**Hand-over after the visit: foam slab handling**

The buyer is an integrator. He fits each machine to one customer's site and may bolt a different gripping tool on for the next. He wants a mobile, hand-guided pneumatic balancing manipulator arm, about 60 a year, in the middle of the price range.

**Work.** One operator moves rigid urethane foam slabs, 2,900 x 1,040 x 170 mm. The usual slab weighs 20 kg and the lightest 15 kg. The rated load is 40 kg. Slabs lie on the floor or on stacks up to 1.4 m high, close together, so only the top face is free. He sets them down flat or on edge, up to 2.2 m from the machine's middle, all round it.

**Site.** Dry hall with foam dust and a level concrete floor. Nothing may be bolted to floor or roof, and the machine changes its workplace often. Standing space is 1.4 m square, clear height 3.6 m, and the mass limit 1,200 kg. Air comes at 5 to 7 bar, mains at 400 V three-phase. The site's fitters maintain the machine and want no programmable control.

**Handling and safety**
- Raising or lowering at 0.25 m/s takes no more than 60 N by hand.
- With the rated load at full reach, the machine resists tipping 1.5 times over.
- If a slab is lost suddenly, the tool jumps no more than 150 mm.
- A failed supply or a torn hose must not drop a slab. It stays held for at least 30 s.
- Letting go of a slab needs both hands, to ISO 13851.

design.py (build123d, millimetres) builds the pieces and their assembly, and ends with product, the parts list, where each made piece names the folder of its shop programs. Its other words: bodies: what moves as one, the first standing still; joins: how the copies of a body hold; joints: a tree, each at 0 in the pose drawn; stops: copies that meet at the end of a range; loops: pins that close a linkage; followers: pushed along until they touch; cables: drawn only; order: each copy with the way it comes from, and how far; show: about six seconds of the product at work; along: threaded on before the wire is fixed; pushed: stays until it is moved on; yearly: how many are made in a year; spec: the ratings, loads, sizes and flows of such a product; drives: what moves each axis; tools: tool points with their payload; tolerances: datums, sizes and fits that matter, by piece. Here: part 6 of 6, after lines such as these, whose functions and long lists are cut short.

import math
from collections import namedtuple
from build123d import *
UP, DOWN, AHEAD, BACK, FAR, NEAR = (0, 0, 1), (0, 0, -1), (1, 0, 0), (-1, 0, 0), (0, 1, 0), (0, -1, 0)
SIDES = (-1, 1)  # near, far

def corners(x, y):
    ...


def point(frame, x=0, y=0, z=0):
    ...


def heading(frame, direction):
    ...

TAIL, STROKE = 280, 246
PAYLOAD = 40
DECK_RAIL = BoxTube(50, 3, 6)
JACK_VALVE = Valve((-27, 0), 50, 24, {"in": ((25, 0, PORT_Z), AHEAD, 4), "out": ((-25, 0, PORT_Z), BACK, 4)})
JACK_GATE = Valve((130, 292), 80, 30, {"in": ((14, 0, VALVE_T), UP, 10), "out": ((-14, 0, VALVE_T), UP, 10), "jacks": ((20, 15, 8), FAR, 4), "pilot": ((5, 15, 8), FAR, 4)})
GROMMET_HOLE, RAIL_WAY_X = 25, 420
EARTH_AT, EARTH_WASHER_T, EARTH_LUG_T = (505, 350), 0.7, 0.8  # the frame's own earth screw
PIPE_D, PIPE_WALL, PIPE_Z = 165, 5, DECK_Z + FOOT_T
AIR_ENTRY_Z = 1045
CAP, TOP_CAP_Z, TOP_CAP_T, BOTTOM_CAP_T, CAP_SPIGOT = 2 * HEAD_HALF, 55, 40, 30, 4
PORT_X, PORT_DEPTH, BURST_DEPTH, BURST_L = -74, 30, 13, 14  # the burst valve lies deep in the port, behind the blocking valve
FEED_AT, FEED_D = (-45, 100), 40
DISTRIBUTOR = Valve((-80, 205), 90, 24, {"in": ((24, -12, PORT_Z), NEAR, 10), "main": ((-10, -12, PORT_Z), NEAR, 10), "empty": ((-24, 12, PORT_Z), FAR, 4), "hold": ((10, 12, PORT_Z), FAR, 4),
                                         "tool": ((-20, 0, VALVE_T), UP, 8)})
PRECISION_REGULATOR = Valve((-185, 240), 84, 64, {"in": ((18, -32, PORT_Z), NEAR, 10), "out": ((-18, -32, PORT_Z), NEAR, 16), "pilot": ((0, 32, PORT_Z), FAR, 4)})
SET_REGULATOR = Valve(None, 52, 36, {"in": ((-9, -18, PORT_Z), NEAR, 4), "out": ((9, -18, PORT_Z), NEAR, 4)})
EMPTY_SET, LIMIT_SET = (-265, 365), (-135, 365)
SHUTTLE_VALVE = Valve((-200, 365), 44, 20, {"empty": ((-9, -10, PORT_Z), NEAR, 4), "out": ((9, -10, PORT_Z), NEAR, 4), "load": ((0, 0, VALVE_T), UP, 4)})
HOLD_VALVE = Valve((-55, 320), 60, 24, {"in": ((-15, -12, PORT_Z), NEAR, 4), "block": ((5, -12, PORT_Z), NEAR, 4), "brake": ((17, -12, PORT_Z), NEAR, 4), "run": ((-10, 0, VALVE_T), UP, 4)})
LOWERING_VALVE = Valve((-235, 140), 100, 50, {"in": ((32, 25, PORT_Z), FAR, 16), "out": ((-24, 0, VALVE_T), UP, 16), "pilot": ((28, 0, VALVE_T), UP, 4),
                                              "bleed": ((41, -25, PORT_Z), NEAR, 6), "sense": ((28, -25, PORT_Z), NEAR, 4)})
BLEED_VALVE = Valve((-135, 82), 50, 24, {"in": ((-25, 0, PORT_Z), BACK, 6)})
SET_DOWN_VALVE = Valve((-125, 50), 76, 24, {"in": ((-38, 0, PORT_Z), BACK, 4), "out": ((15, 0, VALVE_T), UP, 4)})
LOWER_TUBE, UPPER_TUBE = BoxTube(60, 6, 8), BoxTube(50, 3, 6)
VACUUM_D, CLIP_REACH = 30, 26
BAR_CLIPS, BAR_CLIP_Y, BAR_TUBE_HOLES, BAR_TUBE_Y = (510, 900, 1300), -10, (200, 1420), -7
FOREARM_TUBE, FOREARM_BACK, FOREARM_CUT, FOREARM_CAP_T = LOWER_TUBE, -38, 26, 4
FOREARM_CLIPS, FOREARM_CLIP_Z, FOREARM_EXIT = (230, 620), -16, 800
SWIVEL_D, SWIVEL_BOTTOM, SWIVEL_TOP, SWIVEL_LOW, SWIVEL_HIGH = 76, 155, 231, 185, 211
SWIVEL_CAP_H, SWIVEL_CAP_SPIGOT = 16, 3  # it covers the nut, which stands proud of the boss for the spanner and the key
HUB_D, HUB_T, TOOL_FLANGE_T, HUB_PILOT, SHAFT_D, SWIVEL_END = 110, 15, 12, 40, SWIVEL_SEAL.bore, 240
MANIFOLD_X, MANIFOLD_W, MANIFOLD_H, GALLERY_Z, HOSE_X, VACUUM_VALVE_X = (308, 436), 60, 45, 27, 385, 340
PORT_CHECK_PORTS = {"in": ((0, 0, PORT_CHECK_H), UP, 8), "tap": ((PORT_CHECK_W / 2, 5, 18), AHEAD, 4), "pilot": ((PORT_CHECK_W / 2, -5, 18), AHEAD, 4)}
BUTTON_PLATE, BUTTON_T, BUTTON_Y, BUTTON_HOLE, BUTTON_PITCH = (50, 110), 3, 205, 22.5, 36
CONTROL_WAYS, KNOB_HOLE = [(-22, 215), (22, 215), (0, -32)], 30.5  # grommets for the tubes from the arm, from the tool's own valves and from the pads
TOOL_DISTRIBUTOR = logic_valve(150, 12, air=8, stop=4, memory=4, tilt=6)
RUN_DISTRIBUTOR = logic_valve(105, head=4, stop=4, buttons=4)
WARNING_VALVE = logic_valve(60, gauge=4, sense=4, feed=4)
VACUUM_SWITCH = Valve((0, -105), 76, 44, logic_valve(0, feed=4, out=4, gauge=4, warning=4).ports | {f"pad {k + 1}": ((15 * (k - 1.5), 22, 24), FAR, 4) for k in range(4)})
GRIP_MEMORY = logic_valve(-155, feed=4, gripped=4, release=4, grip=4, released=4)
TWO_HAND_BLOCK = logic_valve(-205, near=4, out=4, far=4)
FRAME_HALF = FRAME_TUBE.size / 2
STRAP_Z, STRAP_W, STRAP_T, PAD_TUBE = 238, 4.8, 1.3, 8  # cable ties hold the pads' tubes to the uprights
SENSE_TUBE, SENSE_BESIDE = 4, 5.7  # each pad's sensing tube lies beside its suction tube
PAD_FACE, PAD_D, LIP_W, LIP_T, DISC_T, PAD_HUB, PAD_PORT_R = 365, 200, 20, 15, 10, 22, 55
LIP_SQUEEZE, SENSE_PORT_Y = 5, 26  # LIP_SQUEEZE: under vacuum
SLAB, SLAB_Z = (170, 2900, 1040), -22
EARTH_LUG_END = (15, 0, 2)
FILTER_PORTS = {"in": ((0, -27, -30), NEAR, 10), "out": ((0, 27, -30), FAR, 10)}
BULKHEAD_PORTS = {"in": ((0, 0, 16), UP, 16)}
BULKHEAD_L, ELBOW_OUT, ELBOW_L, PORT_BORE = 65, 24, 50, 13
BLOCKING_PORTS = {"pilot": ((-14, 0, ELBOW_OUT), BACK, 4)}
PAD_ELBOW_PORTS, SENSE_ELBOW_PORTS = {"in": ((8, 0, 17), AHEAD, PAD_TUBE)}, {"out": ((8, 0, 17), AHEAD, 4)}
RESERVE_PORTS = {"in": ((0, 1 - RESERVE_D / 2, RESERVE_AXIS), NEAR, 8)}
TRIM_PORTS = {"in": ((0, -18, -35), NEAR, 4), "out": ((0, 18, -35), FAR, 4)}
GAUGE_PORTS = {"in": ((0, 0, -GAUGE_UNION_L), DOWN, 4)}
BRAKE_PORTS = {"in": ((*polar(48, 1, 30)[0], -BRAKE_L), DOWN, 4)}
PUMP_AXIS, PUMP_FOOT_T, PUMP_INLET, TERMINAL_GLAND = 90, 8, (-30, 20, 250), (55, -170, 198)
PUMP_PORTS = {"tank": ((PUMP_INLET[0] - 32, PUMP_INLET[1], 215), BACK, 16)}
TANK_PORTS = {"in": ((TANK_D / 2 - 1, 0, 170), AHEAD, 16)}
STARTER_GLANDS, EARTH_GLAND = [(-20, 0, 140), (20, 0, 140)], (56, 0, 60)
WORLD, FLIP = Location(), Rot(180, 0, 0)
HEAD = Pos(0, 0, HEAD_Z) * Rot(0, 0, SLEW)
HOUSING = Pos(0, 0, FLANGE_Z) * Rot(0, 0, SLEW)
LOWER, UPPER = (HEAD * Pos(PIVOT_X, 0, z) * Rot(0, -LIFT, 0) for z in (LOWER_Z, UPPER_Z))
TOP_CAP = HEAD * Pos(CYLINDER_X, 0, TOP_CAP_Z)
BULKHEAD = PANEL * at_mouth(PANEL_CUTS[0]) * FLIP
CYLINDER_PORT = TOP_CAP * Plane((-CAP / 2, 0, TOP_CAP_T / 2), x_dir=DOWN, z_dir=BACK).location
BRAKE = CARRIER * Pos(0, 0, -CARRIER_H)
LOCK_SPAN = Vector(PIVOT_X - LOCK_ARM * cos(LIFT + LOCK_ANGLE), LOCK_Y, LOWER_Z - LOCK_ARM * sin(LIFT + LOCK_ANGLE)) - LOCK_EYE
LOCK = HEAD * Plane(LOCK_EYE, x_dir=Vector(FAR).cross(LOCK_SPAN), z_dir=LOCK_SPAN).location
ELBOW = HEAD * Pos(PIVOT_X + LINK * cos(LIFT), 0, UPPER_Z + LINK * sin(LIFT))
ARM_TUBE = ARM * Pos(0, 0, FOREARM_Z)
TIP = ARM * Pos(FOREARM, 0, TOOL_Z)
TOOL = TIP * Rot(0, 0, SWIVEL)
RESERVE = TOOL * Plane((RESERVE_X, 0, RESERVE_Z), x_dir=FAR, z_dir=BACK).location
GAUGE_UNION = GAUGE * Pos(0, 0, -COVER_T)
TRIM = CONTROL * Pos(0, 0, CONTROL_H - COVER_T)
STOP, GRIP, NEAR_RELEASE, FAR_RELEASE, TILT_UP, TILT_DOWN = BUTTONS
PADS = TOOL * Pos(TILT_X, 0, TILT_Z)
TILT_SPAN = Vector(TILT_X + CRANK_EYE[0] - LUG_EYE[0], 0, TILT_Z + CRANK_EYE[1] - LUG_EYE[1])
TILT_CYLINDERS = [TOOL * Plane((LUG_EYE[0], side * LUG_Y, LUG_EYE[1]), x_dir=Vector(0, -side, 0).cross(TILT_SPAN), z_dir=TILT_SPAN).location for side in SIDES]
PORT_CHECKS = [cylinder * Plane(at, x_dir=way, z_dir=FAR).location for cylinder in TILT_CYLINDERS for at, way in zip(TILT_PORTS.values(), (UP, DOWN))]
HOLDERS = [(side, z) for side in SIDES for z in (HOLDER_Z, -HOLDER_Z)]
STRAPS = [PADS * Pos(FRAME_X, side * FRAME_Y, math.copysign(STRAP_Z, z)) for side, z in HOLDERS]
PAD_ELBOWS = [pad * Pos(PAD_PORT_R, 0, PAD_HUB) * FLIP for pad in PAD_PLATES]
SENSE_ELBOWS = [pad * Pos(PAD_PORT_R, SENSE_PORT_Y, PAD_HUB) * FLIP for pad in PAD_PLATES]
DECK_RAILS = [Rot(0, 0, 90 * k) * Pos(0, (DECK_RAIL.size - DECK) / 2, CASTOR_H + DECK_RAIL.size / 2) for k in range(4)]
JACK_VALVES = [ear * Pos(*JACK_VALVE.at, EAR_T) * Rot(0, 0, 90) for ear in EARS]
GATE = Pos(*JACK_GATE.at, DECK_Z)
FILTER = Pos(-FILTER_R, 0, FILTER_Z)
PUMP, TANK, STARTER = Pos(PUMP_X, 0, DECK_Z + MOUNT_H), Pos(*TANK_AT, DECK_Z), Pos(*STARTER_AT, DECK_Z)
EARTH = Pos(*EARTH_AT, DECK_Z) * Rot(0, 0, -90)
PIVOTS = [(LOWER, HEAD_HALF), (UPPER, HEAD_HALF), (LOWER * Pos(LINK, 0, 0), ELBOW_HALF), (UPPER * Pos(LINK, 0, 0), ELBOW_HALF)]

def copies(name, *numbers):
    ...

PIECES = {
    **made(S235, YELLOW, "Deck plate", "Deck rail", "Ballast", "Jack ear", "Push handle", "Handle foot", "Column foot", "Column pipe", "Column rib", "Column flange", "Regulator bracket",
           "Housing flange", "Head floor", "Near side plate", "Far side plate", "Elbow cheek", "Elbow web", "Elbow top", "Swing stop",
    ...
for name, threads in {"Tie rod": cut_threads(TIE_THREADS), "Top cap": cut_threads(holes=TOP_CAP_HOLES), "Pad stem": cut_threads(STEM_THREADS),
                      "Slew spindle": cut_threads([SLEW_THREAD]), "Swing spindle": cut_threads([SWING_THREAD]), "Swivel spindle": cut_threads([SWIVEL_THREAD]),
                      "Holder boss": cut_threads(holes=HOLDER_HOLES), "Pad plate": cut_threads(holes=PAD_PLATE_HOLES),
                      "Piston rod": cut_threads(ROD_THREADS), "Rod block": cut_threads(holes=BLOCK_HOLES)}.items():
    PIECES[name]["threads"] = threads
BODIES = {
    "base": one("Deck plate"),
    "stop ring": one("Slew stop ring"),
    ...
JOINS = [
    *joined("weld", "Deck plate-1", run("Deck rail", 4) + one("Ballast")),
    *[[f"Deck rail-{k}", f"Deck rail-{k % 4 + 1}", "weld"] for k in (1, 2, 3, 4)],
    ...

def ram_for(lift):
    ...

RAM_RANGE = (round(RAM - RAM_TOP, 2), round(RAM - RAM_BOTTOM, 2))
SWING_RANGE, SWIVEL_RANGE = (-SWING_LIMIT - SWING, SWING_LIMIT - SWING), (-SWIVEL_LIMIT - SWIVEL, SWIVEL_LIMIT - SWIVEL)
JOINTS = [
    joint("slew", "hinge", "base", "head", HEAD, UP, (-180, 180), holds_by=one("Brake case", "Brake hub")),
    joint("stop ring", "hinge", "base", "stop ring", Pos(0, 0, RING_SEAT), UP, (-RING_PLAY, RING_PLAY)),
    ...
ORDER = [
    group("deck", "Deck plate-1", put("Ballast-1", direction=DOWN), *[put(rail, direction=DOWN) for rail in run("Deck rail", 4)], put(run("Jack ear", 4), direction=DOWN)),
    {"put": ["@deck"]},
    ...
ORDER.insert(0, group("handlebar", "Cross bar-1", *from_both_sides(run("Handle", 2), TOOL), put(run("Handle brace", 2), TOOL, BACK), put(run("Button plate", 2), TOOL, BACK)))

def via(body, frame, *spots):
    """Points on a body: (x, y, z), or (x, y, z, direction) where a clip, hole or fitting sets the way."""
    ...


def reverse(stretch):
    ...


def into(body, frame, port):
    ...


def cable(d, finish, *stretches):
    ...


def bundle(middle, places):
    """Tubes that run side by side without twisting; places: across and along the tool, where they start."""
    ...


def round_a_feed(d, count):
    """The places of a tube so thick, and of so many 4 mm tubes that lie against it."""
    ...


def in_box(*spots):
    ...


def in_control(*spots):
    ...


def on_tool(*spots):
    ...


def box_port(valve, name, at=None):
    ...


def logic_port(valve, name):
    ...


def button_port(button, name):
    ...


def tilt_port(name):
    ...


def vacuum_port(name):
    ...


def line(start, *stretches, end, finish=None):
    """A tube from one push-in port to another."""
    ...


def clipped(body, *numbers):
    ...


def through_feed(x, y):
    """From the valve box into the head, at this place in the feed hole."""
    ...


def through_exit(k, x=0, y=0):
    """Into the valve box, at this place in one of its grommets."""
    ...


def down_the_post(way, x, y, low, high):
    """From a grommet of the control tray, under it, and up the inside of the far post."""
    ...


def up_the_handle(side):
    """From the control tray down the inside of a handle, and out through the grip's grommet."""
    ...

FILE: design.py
def pad_tube(k):
    """From the vacuum valve down a post, in a slack loop under the tilt axis, and along an upright to a pad."""
    side, z = HOLDERS[k]
    way, x = math.copysign(1, z), 50 + 5 * math.copysign(1, z)
    under, *beyond = [(a, side * b, c) for a, b, c in ([(66, 290, -62), (66, 350, -48), (52, 362, 45)] if z > 0 else [(45, 270, -58), (42, 320, -104), (8, 351, -142)])]
    return line(vacuum_port(f"pad {k + 1}"), via("tool", PADS, (x - 50 + 5 * way, side * 130, 690), (x, side * 258, 560, DOWN), (x, side * 258, 10, DOWN), under),
                via("pad frame", PADS, *beyond), via("pad frame", STRAPS[k], (FRAME_HALF + PAD_TUBE / 2, 0, 0, (0, 0, way))),
                via("pad frame", PADS, (-52, side * 384, 300 * way), (-140, side * 390, 295 * way), (-280, side * 360, 238 * way)), end=("pad frame", PAD_ELBOWS[k], PAD_ELBOW_PORTS["in"]))


def sense_tube(k, *spots):
    """From the vacuum switch through the tray's floor to a post, and from there beside the pad's suction tube to a port of its own; spots: on the way to the post."""
    side, z = HOLDERS[k]
    way, x = math.copysign(1, z), 50 + 5 * math.copysign(1, z)
    under, *beyond = [(a, side * b, c) for a, b, c in ([(72, 289, -66), (70, 356, -52), (56, 370, 45)] if z > 0 else [(44, 263, -62), (41, 318, -113), (13, 358, -146)])]
    across_way, along_way = corners(2.5, 2.5)[(0, 3, 2, 1)[k]]
    return line(logic_port(VACUUM_SWITCH, f"pad {k + 1}"), in_control((CONTROL_WAYS[2][0] + across_way, CONTROL_WAYS[2][1] + along_way, 1, DOWN)), on_tool(*spots),
                via("tool", PADS, (x, side * 251, 90, DOWN), (x, side * 251, 10, DOWN), under), via("pad frame", PADS, *beyond),
                via("pad frame", STRAPS[k], (FRAME_HALF + SENSE_TUBE / 2, side * SENSE_BESIDE, 0, (0, 0, way))),
                via("pad frame", PADS, (-48, side * 396, 301 * way), (-140, side * 395, 304 * way), (-220, side * 378, 274 * way), (-280, side * 358 - way * SENSE_PORT_Y, 250 * way)),
                end=("pad frame", SENSE_ELBOWS[k], SENSE_ELBOW_PORTS["out"]), finish=PALE_TUBE)


def check_port(k, name):
    return f"tilt barrel {k // 2 + 1}", PORT_CHECKS[k], PORT_CHECK_PORTS[name]


def tilt_tube(k, outlet, *spots):
    return line(tilt_port(outlet), on_tool(*spots), end=check_port(k, "in"))


def jack_port(k, name):
    return "base", JACK_VALVES[k % 4], JACK_VALVE.ports[name]


def gate_port(name):
    return "base", GATE, JACK_GATE.ports[name]


def jack_tube(k):
    """Through deck rail k, from the valve at its right end to the one at its left."""
    low, face = -DECK_RAIL.size / 2, -DECK_RAIL.size / 2 - 14
    half = via("base", DECK_RAILS[k], (485, face, -24), (454, -12, low - 24), (RAIL_WAY_X, 0, low + 1, (-1, 0, 2.4)), (RAIL_WAY_X - 50, 0, 0, BACK))
    other = via("base", DECK_RAILS[k], (50 - RAIL_WAY_X, 0, 0, BACK), (-RAIL_WAY_X, 0, low + 1, (-1, 0, -2.4)), (-454, -12, low - 24), (-485, face, -24))
    return line(jack_port(k + 1, "out"), half, other, end=jack_port(k, "in"), finish=PALE_TUBE)


BLUE_TUBE, PALE_TUBE, GREY_LEAD = "#1f6fc8 plastic", "#b8c2c6 plastic", "#9a9a94 plastic"
BAR_WALL = LOWER_TUBE.size / 2 - LOWER_TUBE.wall / 2

# from the control box through swivel, forearm and lower bar to the head; the loop at the elbow is slack enough for the whole swing
ARM_TUBES = bundle(
    down_the_post(0, 425, 208, -520, -320) + on_tool((428, 186, -160), (372, 158, -48), (260, 100, -22), (140, 35, -45), (48, 8, -78), (0, 0, -32, UP), (0, 0, SWIVEL_END - 20, UP)) + via("forearm", TIP, (0, 0, SWIVEL_TOP + SWIVEL_CAP_H + 2, UP))
    + via("forearm", ARM_TUBE, (885, 0, 104), (FOREARM_EXIT, 0, BAR_WALL, (-1, 0, -3.5)), (FOREARM_EXIT - 70, 0, -8, BACK), (FOREARM_BACK + 30, 0, 0, BACK), (FOREARM_BACK - 8, 0, 0, BACK), (-125, 20, -35))
    + via("elbow", ELBOW, (-50, 190, 115), (-85, 200, -5))
    + via("lower bar", LOWER, (1500, 90, -75), (BAR_TUBE_HOLES[1], BAR_TUBE_Y, -BAR_WALL, (-1, 0, 2.4)), (BAR_TUBE_HOLES[1] - 70, BAR_TUBE_Y, 8, BACK), (BAR_TUBE_HOLES[0] + 70, BAR_TUBE_Y, 8, BACK),
          (BAR_TUBE_HOLES[0], BAR_TUBE_Y, -BAR_WALL, (-1, 0, -2.4)), (165, -40, -135))
    + via("head", HEAD, (195, -130, 140), (105, -180, 178, (-4, -0.5, 1))), round_a_feed(8, 4))
POST_TUBES = bundle(down_the_post(1, 424, 234, -565, -380) + on_tool((400, 232, -190, UP)), round_a_feed(6, 3))
NEAR_TUBES, FAR_TUBES = (up_the_handle(side) for side in SIDES)

# Air, 5 to 7 bar, 40 normal litres a cycle: shop hose > jack gate > filter regulator > column and hollow slew spindle > distributor > 8 mm tube > tool distributor.
#     A tilt at full speed costs the tool distributor 0.1 bar.
#   Jacks: the gate's inlet > the four jack valves in series > the gate's pilot. One jack up, or a cut tube, and the gate vents the whole machine, as Stop does the run line.
#   Lift: distributor > precision regulator > lowering valve > grey hose > blocking valve on the cylinder's only port > burst valve > rod side; the other side breathes through the silencer.
#     A torn hose shuts the burst valve. Seals, flow and the speed lock ask about 42 N of the hands at 0.25 m/s.
#   Its pilot: the higher of the empty regulator and the load line > shuttle valve > limit regulator, locked at 3 bar > precision regulator.
#   Run line: tool distributor > stop button > run distributor > hold valve, which opens the blocking valve and the slew brake. It also feeds the far buttons.
#     Stop, a cut tube or loss of air vents it: the lift is blocked, the brake shuts, the tilt valve centres, and no release is possible. The vacuum stays on.
#   Tilt: tool distributor > tilt valve > a check valve on each port. Each opens only while the other port is fed, and throttles what leaves,
#     so the slab moves only while a button is held, and a pulled tube leaves it where it is.
#   Grip: grip button > grip memory > vacuum switch > trim regulator > load line. Each pad has a sensing tube and a stage of the switch to itself: the loaded
#     pressure comes when all four have -0.3 bar, and stays until one falls to -0.1. Then, or if the load line is cut, the speed lock catches the arm.
#   Release: both inner buttons > two-hand block > lowering valve, which takes the cylinder off the regulator and puts it on the bleed valve. A hanging slab keeps
#     the pressure up and sinks at 0.1 m/s; letting go restores the balance. Once it rests, the pressure falls to the bleed valve's 1.8 bar, and below 1.9 the
#     set-down valve passes that same pressure > grip memory, which vents the load line and pilots the vacuum valve to vent the pads. Slabs weigh 12 kg or more.
#     Every signal is one of pressure, so a cut tube gives none. The through feeds of the two inner buttons and the lowering valve's port 3 are plugged.
# Vacuum, 25 m3/h: pump with check valve, and reservoir, at -0.9 bar > regulator, -0.4 bar > blue hose > manifold > check valve, with the tool's reserve behind it
#   > vacuum valve > four pads, which pull 3.1 kN. The gauge and the warning valve are on the first pad's sensing tube; while the memory grips, the whistle sounds short of -0.3 bar.
#   When the pump stops, the deck's alarm sounds at -0.75 bar; 9 normal litres may then leak in before 40 kg slips, which is 5 minutes at 1.8 l/min.
#   With the hose torn or kinked, reserve and pads hold for 40 s, the last 26 with the whistle.
#   A torn tube to a pad or to the reserve shuts its stop in the vacuum valve. Three pads then still pull 2.35 kN.
# Mains, 400 V 3 phases and earth, 1.9 A, in 4 x 1.5 mm2: lead > motor starter with its trips > pump motor.
#   A wire of its own earths the deck, on a masked spot. The alarm is a sealed unit with its own battery; nothing else is electric, and there is no board.
CABLES = [
    cable(VACUUM_D, "#12349c plastic", via("base", PUMP, (*PUMP_INLET[:2], 308, UP), (*PUMP_INLET[:2], 360, UP)),
          via("base", WORLD, (325, 50, 930), (232, 95, 1081), (67, 140, 1146), (-124, 150, 1225), (-245, 110, 1360)),
          via("head", HEAD, (-241, 160, -291), (-225, 160, -60), (-200, 148, 200)), clipped("head", 0), via("head", HEAD, (105, 142, 255), (240, 130, 140)), via("lower bar", LOWER, (310, 70, -105)), clipped("lower bar", 1, 2, 3),
          via("lower bar", LOWER, (1490, 40, -112)), via("elbow", ELBOW, (-35, 115, -256), (85, 195, -140), (75, 175, 90)), clipped("forearm", 4, 5),
          via("forearm", ARM_TUBE, (783, 46, 39), (934, 46, 130)), on_tool((166, 25, 372), (335, 8, 290), (HOSE_X, 0, MANIFOLD_H + 55, DOWN), (HOSE_X, 0, MANIFOLD_H + 11, DOWN))),
    line(("base", PUMP, PUMP_PORTS["tank"]), via("base", WORLD, (177, 116, 466), (191, 205, 446), (198, 304, 433)), end=("base", TANK, TANK_PORTS["in"]), finish="#12349c plastic"),
    cable(28, "#3c4244 rubber", via("head", BULKHEAD, (0, 0, 22 - BULKHEAD_L, DOWN), (0, 0, -BULKHEAD_L - 5, DOWN)), via("head", HEAD, (-380, -168, -195)),
          via("head", CYLINDER_PORT, (ELBOW_L + 5, 0, ELBOW_OUT, BACK), (18, 0, ELBOW_OUT, BACK))),
    cable(10, BLUE_TUBE, via("base", WORLD, (2749, -934, 5, (-0.1, 1, 0)), (2680, -127, 5), (2376, 211, 5), (1890, 250, 5), (1350, -150, 5), (1110, 250, 5, (-1, 0.6, 0)), (830, 270, 180), (540, 205, 410),
                             (300, 200, 480), (190, 235, 478), (146, 282, 385)), into(*gate_port("in"))),
    line(gate_port("out"), via("base", WORLD, (105, 272, 420), (30, 232, 510), (-100, 225, 580), (-215, 130, 720), (-235, -10, 880), (-190, -95, 1090)), end=("base", FILTER, FILTER_PORTS["in"])),
    line(gate_port("jacks"), via("base", WORLD, (200, 430, 264), (402, 538, 279), (471, 587, 238)), end=jack_port(2, "in"), finish=PALE_TUBE),
    *[jack_tube(k) for k in (1, 0, 3)],
    line(jack_port(3, "out"), via("base", WORLD, (-471, 587, 238), (-402, 538, 279), (-20, 520, 264), (140, 440, 264)), end=gate_port("pilot"), finish=PALE_TUBE),
    line(("base", FILTER, FILTER_PORTS["out"]), via("base", WORLD, (-218, 190, 1118), (-176, 6, 1027), (-PIPE_D / 2, 0, AIR_ENTRY_Z, AHEAD)),
         via("base", HOUSING, (-3, 0, -470, UP), (-3, 0, -190, UP)), via("head", HEAD, (-3, 0, 20, UP), (-32, -49, 92)), in_box((FEED_AT[0] - 6, FEED_AT[1] + 3, -7, (0, 1, 2.2))), end=box_port(DISTRIBUTOR, "in")),
    line(box_port(DISTRIBUTOR, "main"), in_box((-133, 149, 18)), end=box_port(PRECISION_REGULATOR, "in")),
    line(box_port(PRECISION_REGULATOR, "out"), end=box_port(LOWERING_VALVE, "in")),
    line(box_port(LOWERING_VALVE, "out"), in_box((-264, 116, 89), (-267, 102, 96)), end=("head", BULKHEAD, BULKHEAD_PORTS["in"])),
    line(box_port(LOWERING_VALVE, "bleed"), in_box((-187, 89, 18)), end=box_port(BLEED_VALVE, "in")),
    line(box_port(LOWERING_VALVE, "sense"), end=box_port(SET_DOWN_VALVE, "in")),
    line(box_port(DISTRIBUTOR, "empty"), in_box((-127, 288, 11), (-250, 294, 12)), end=box_port(SET_REGULATOR, "in", EMPTY_SET)),
    line(box_port(SET_REGULATOR, "out", EMPTY_SET), in_box((-232, 287, 18)), end=box_port(SHUTTLE_VALVE, "empty")),
    line(box_port(SHUTTLE_VALVE, "out"), in_box((-169, 288, 14)), end=box_port(SET_REGULATOR, "in", LIMIT_SET)),
    line(box_port(SET_REGULATOR, "out", LIMIT_SET), in_box((-166, 307, 23)), end=box_port(PRECISION_REGULATOR, "pilot")),
    line(box_port(DISTRIBUTOR, "hold"), end=box_port(HOLD_VALVE, "in")),
    line(box_port(HOLD_VALVE, "block"), in_box((-34, 236, 22), (-35, 129, 30)), through_feed(4, 10), via("head", HEAD, (-83, -53, 108), (-250, -50, 101, BACK), (-337, -14, 110), (-386, 0, 113, BACK)),
         end=("head", CYLINDER_PORT, BLOCKING_PORTS["pilot"])),
    line(box_port(HOLD_VALVE, "brake"), in_box((-30, 238, 26), (-29, 124, 38)), through_feed(10, -2), via("head", HEAD, (-14, -41, 85), (6, 0, 20, DOWN)),
         via("base", HOUSING, (6, 0, -193, DOWN), (35, 20, -210)), end=("base", BRAKE, BRAKE_PORTS["in"])),
    # along the arm
    line(logic_port(TOOL_DISTRIBUTOR, "air"), in_control((-22, 173, 78), (-25, 203, 69)), ARM_TUBES[0], through_exit(0), in_box((-83, 205, 75)), end=box_port(DISTRIBUTOR, "tool"), finish=PALE_TUBE),
    line(logic_port(RUN_DISTRIBUTOR, "head"), in_control((-20, 135, 91), (-19, 203, 71)), ARM_TUBES[4], through_exit(1, -4, 3), in_box((-69, 190, 86), (-70, 306, 90)), end=box_port(HOLD_VALVE, "run"), finish=PALE_TUBE),
    line(("tool", TRIM, TRIM_PORTS["out"]), in_control((-11, 101, 79), (-20, 209, 84)), ARM_TUBES[3], through_exit(1, -2, -3), in_box((-102, 193, 96), (-194, 351, 94)), end=box_port(SHUTTLE_VALVE, "load"), finish=PALE_TUBE),
    line(logic_port(TWO_HAND_BLOCK, "out"), in_control((-22, -169, 90), (-42, -30, 55), (-45, 103, 91), (-41, 206, 80)), ARM_TUBES[2], through_exit(1, 3, 3), in_box((-110, 150, 70), (-185, 141, 72)),
         end=box_port(LOWERING_VALVE, "pilot"), finish=PALE_TUBE),
    line(logic_port(GRIP_MEMORY, "release"), in_control((-8, -130, 80), (-28, -1, 88), (-40, 102, 92), (-43, 197, 68)), ARM_TUBES[1], through_exit(1, 4, -3), in_box((-70, 135, 70), (-105, 68, 78)),
         end=box_port(SET_DOWN_VALVE, "out"), finish=PALE_TUBE),
    # up the far post
    line(logic_port(TOOL_DISTRIBUTOR, "tilt"), in_control((14, 202, 75)), POST_TUBES[0], on_tool((410, 224, -130)), end=tilt_port("feed")),
    line(logic_port(GRIP_MEMORY, "released"), in_control((27, -122, 85), (31, -6, 88), (29, 97, 85), (30, 199, 66)), POST_TUBES[3], on_tool((427, 76, -66)), end=vacuum_port("pilot")),
    line(button_port(TILT_UP, "out"), on_tool((1026, 265, -1131)), reverse(FAR_TUBES[2]), in_control((7, 290, 66), (16, 228, 48)), POST_TUBES[2], on_tool((406, 249, -98)), end=tilt_port("raise"), finish=PALE_TUBE),
    line(button_port(TILT_DOWN, "out"), on_tool((1012, 256, -1106)), reverse(FAR_TUBES[0]), in_control((-29, 256, 53), (3, 220, 43)), POST_TUBES[1], on_tool((411, 240, -95)), end=tilt_port("lower"), finish=PALE_TUBE),
    # down the handles
    line(logic_port(RUN_DISTRIBUTOR, "buttons"), in_control((0, 158, 89), (-18, 249, 67)), FAR_TUBES[3], on_tool((1024, 268, -1105)), end=button_port(TILT_DOWN, "far"), finish=PALE_TUBE),
    line(logic_port(TWO_HAND_BLOCK, "far"), in_control((28, -139, 79), (30, 147, 76), (-10, 266, 80)), FAR_TUBES[1], on_tool((1016, 232, -1143)), end=button_port(FAR_RELEASE, "out"), finish=PALE_TUBE),
    line(logic_port(TOOL_DISTRIBUTOR, "stop"), in_control((-35, 48, 67), (-14, -230, 53)), NEAR_TUBES[2], on_tool((1024, -268, -1105)), end=button_port(STOP, "near"), finish=PALE_TUBE),
    line(logic_port(RUN_DISTRIBUTOR, "stop"), in_control((-27, 26, 78), (-26, -152, 90), (-37, -249, 71)), NEAR_TUBES[1], on_tool((1013, -255, -1106)), end=button_port(STOP, "out"), finish=PALE_TUBE),
    line(logic_port(GRIP_MEMORY, "grip"), in_control((0, -203, 86), (-27, -274, 79)), NEAR_TUBES[0], on_tool((1013, -250, -1128)), end=button_port(GRIP, "out"), finish=PALE_TUBE),
    line(logic_port(TWO_HAND_BLOCK, "near"), in_control((-1, -248, 92)), NEAR_TUBES[3], on_tool((1016, -246, -1144)), end=button_port(NEAR_RELEASE, "out"), finish=PALE_TUBE),
    *[line(button_port(a, "far"), via("tool", a, (3, BUTTON_PITCH / 2, -54)), end=button_port(b, "near"), finish=PALE_TUBE) for a, b in ((STOP, GRIP), (GRIP, NEAR_RELEASE), (FAR_RELEASE, TILT_UP), (TILT_UP, TILT_DOWN))],
    # within the control box
    line(logic_port(TOOL_DISTRIBUTOR, "memory"), in_control((-12, 99, 89), (-33, 16, 85), (-32, -110, 84)), end=logic_port(GRIP_MEMORY, "feed")),
    line(logic_port(GRIP_MEMORY, "gripped"), in_control((-14, -130, 93)), end=logic_port(VACUUM_SWITCH, "feed")),
    line(logic_port(VACUUM_SWITCH, "out"), in_control((-4, -77, 77)), end=("tool", TRIM, TRIM_PORTS["in"])),
    line(logic_port(VACUUM_SWITCH, "gauge"), in_control((-18, -69, 71), (-28, 17, 72)), end=logic_port(WARNING_VALVE, "sense")),
    line(logic_port(VACUUM_SWITCH, "warning"), in_control((31, -85, 70), (40, 15, 70)), end=logic_port(WARNING_VALVE, "feed")),
    line(logic_port(WARNING_VALVE, "gauge"), in_control((-29, 21, 68), (-24, -28, 53)), end=("tool", GAUGE_UNION, GAUGE_PORTS["in"])),
    # to the tilt cylinders, the reserve and the pads
    tilt_tube(0, "near down", (311, 47, -108), (310, -126, -234)), tilt_tube(1, "near up", (323, 65, -140), (262, -68, -421), (254, -153, -562)),
    tilt_tube(2, "down", (298, 152, -200)), tilt_tube(3, "up", (270, 166, -293), (253, 125, -514)),
    *[line(check_port(k, "tap"), end=check_port(other, "pilot"), finish=PALE_TUBE) for k, other in ((0, 1), (1, 0), (2, 3), (3, 2))],
    line(vacuum_port("reserve"), on_tool((419, -12, -116), (380, -6, -240)), end=("tool", RESERVE, RESERVE_PORTS["in"])),
    *[pad_tube(k) for k in range(4)],
    sense_tube(0, (500, -90, -520), (455, -215, -590)), sense_tube(1, (490, -80, -530), (440, -210, -600)),
    sense_tube(2, (505, 30, -525), (455, 200, -610)), sense_tube(3, (495, 20, -535), (440, 195, -620)),
    cable(10, GREY_LEAD, via("base", WORLD, (1695, -822, 5, (-1, 1, 0)), (1355, -473, 5), (1080, 20, 5, (-1, 1, 0)), (816, 190, 175), (590, 250, 422), (480, 260, 465)),
          via("base", STARTER, (*STARTER_GLANDS[1][:2], 150, DOWN), (*STARTER_GLANDS[1], DOWN))),
    cable(10, GREY_LEAD, via("base", STARTER, (*STARTER_GLANDS[0], UP), (*STARTER_GLANDS[0][:2], 150, UP)), via("base", PUMP, (33, 183, 246), (73, 15, 261), (115, -53, 243), (129, -129, 215)),
          via("base", PUMP, (TERMINAL_GLAND[0] + 8, *TERMINAL_GLAND[1:], BACK), (*TERMINAL_GLAND, BACK))),
    cable(3, "#7aa81c plastic", via("base", STARTER, (*EARTH_GLAND, AHEAD)), via("base", EARTH, (60, -5, 20), (EARTH_LUG_END[0] + 15, 0, EARTH_WASHER_T + EARTH_LUG_END[2], BACK)),
          via("base", EARTH * Pos(0, 0, EARTH_WASHER_T), (*EARTH_LUG_END, BACK))),
]

product = {
    "name": "Pneumatic balancing manipulator with vacuum slab tool",
    "yearly": 60,
    "pieces": PIECES,
    "bodies": BODIES,
    "joins": JOINS,
    "tolerances": {"together": [["Near side plate", "Head floor"], ["Far side plate", "Head floor"]]},
    "joints": JOINTS,
    "loops": [{"between": ["upper bar", "elbow"], "at": point(PIVOTS[3][0]), "axis": heading(HEAD, NEAR)},
              {"between": ["carriage", "lower bar"], "type": "slot", "at": point(LOWER, -TAIL), "axis": heading(HEAD, NEAR), "along": heading(HEAD, AHEAD)},
              {"between": ["lock rod", "lower bar"], "at": point(LOCK, z=LOCK_SPAN.length), "axis": heading(HEAD, NEAR)},
              *[{"between": [f"tilt rod {k}", "pad frame"], "at": point(cylinder, z=TILT_SPAN.length), "axis": heading(TOOL, NEAR)} for k, cylinder in enumerate(TILT_CYLINDERS, 1)]],
    "followers": [{"joint": "stop ring", "between": ["Slew stop ring-1", "Stop buffer-1", "Stop buffer-2"], "pushed": True}],
    "stops": [*[{"joint": "slew", "at": at, "between": ["Slew stop ring-1", "Ring pin-1"]} for at in (-180, 180)],
              {"joint": "ram", "at": RAM_RANGE[0], "between": ["Lift buffer-3", "Head spacer-1"]},
              {"joint": "ram", "at": RAM_RANGE[1], "between": ["Carriage cheek-1", "Lift buffer-1"]},
              *[{"joint": "swing", "at": at, "between": ["Stop peg-1", buffer]} for at, buffer in zip(SWING_RANGE, copies("Stop buffer", 4, 3))],
              *[{"joint": "swivel", "at": at, "between": ["Swivel stop-1", "Swivel collar-1"]} for at in SWIVEL_RANGE]],
    # ram: 30,600 mm2 at 3 bar, where the limit regulator is locked, less 2 % for the seals; the tool floats at 1.85 bar, and with 40 kg at 2.6
    # tilt: both cylinders pulling on an arm of 167, at 5 and 6 bar
    "drives": [{"joint": "ram", "by": ["Barrel-1", "Piston-1"], "rated": 9000, "peak": 9000, "speed": 85, "brake": True},  # the brake is the blocking valve, which traps the air
               {"joint": "tilt", "by": ["Tilt cylinder barrel-1", "Tilt cylinder rod-1"], "rated": 275, "peak": 330, "speed": 30}],  # the second cylinder works beside the one named
    "tools": [{"on": "Frame tube-1", "at": point(PADS, -PAD_FACE - SLAB[0] / 2), "payload_kg": PAYLOAD}],
    "cables": CABLES,
    "order": ORDER,
    "show": [{"move": {"ram": ram_for(14), "swing": 20}, "seconds": 1.5}, {"move": {"ram": 0, "slew": -40, "swivel": 50, "tilt": 90}, "seconds": 2},
             {"move": {"ram": ram_for(-32), "swing": -25}, "seconds": 1.5}, {"move": {"ram": 0, "slew": 0, "swing": 0, "swivel": 0, "tilt": 0}, "seconds": 2}],
    "spec": {"grams": 900000,
             "volts": 400, "watts": 750, "loads": [{"in": "Barrel-1", "bar": 7}],
             "flows": [{"of": "air", "bar": 6, "in": point(CYLINDER_PORT, ELBOW_L - 3, 0, ELBOW_OUT), "out": point(TOP_CAP, PORT_X, 0, -CAP_SPIGOT - 20), "bore": 10},
                       {"of": "air", "bar": -0.4, "in": point(TOOL, VACUUM_VALVE_X, 0, GALLERY_Z), "out": point(TOOL, HOSE_X, 0, MANIFOLD_H + 35), "bore": 10}]},
}
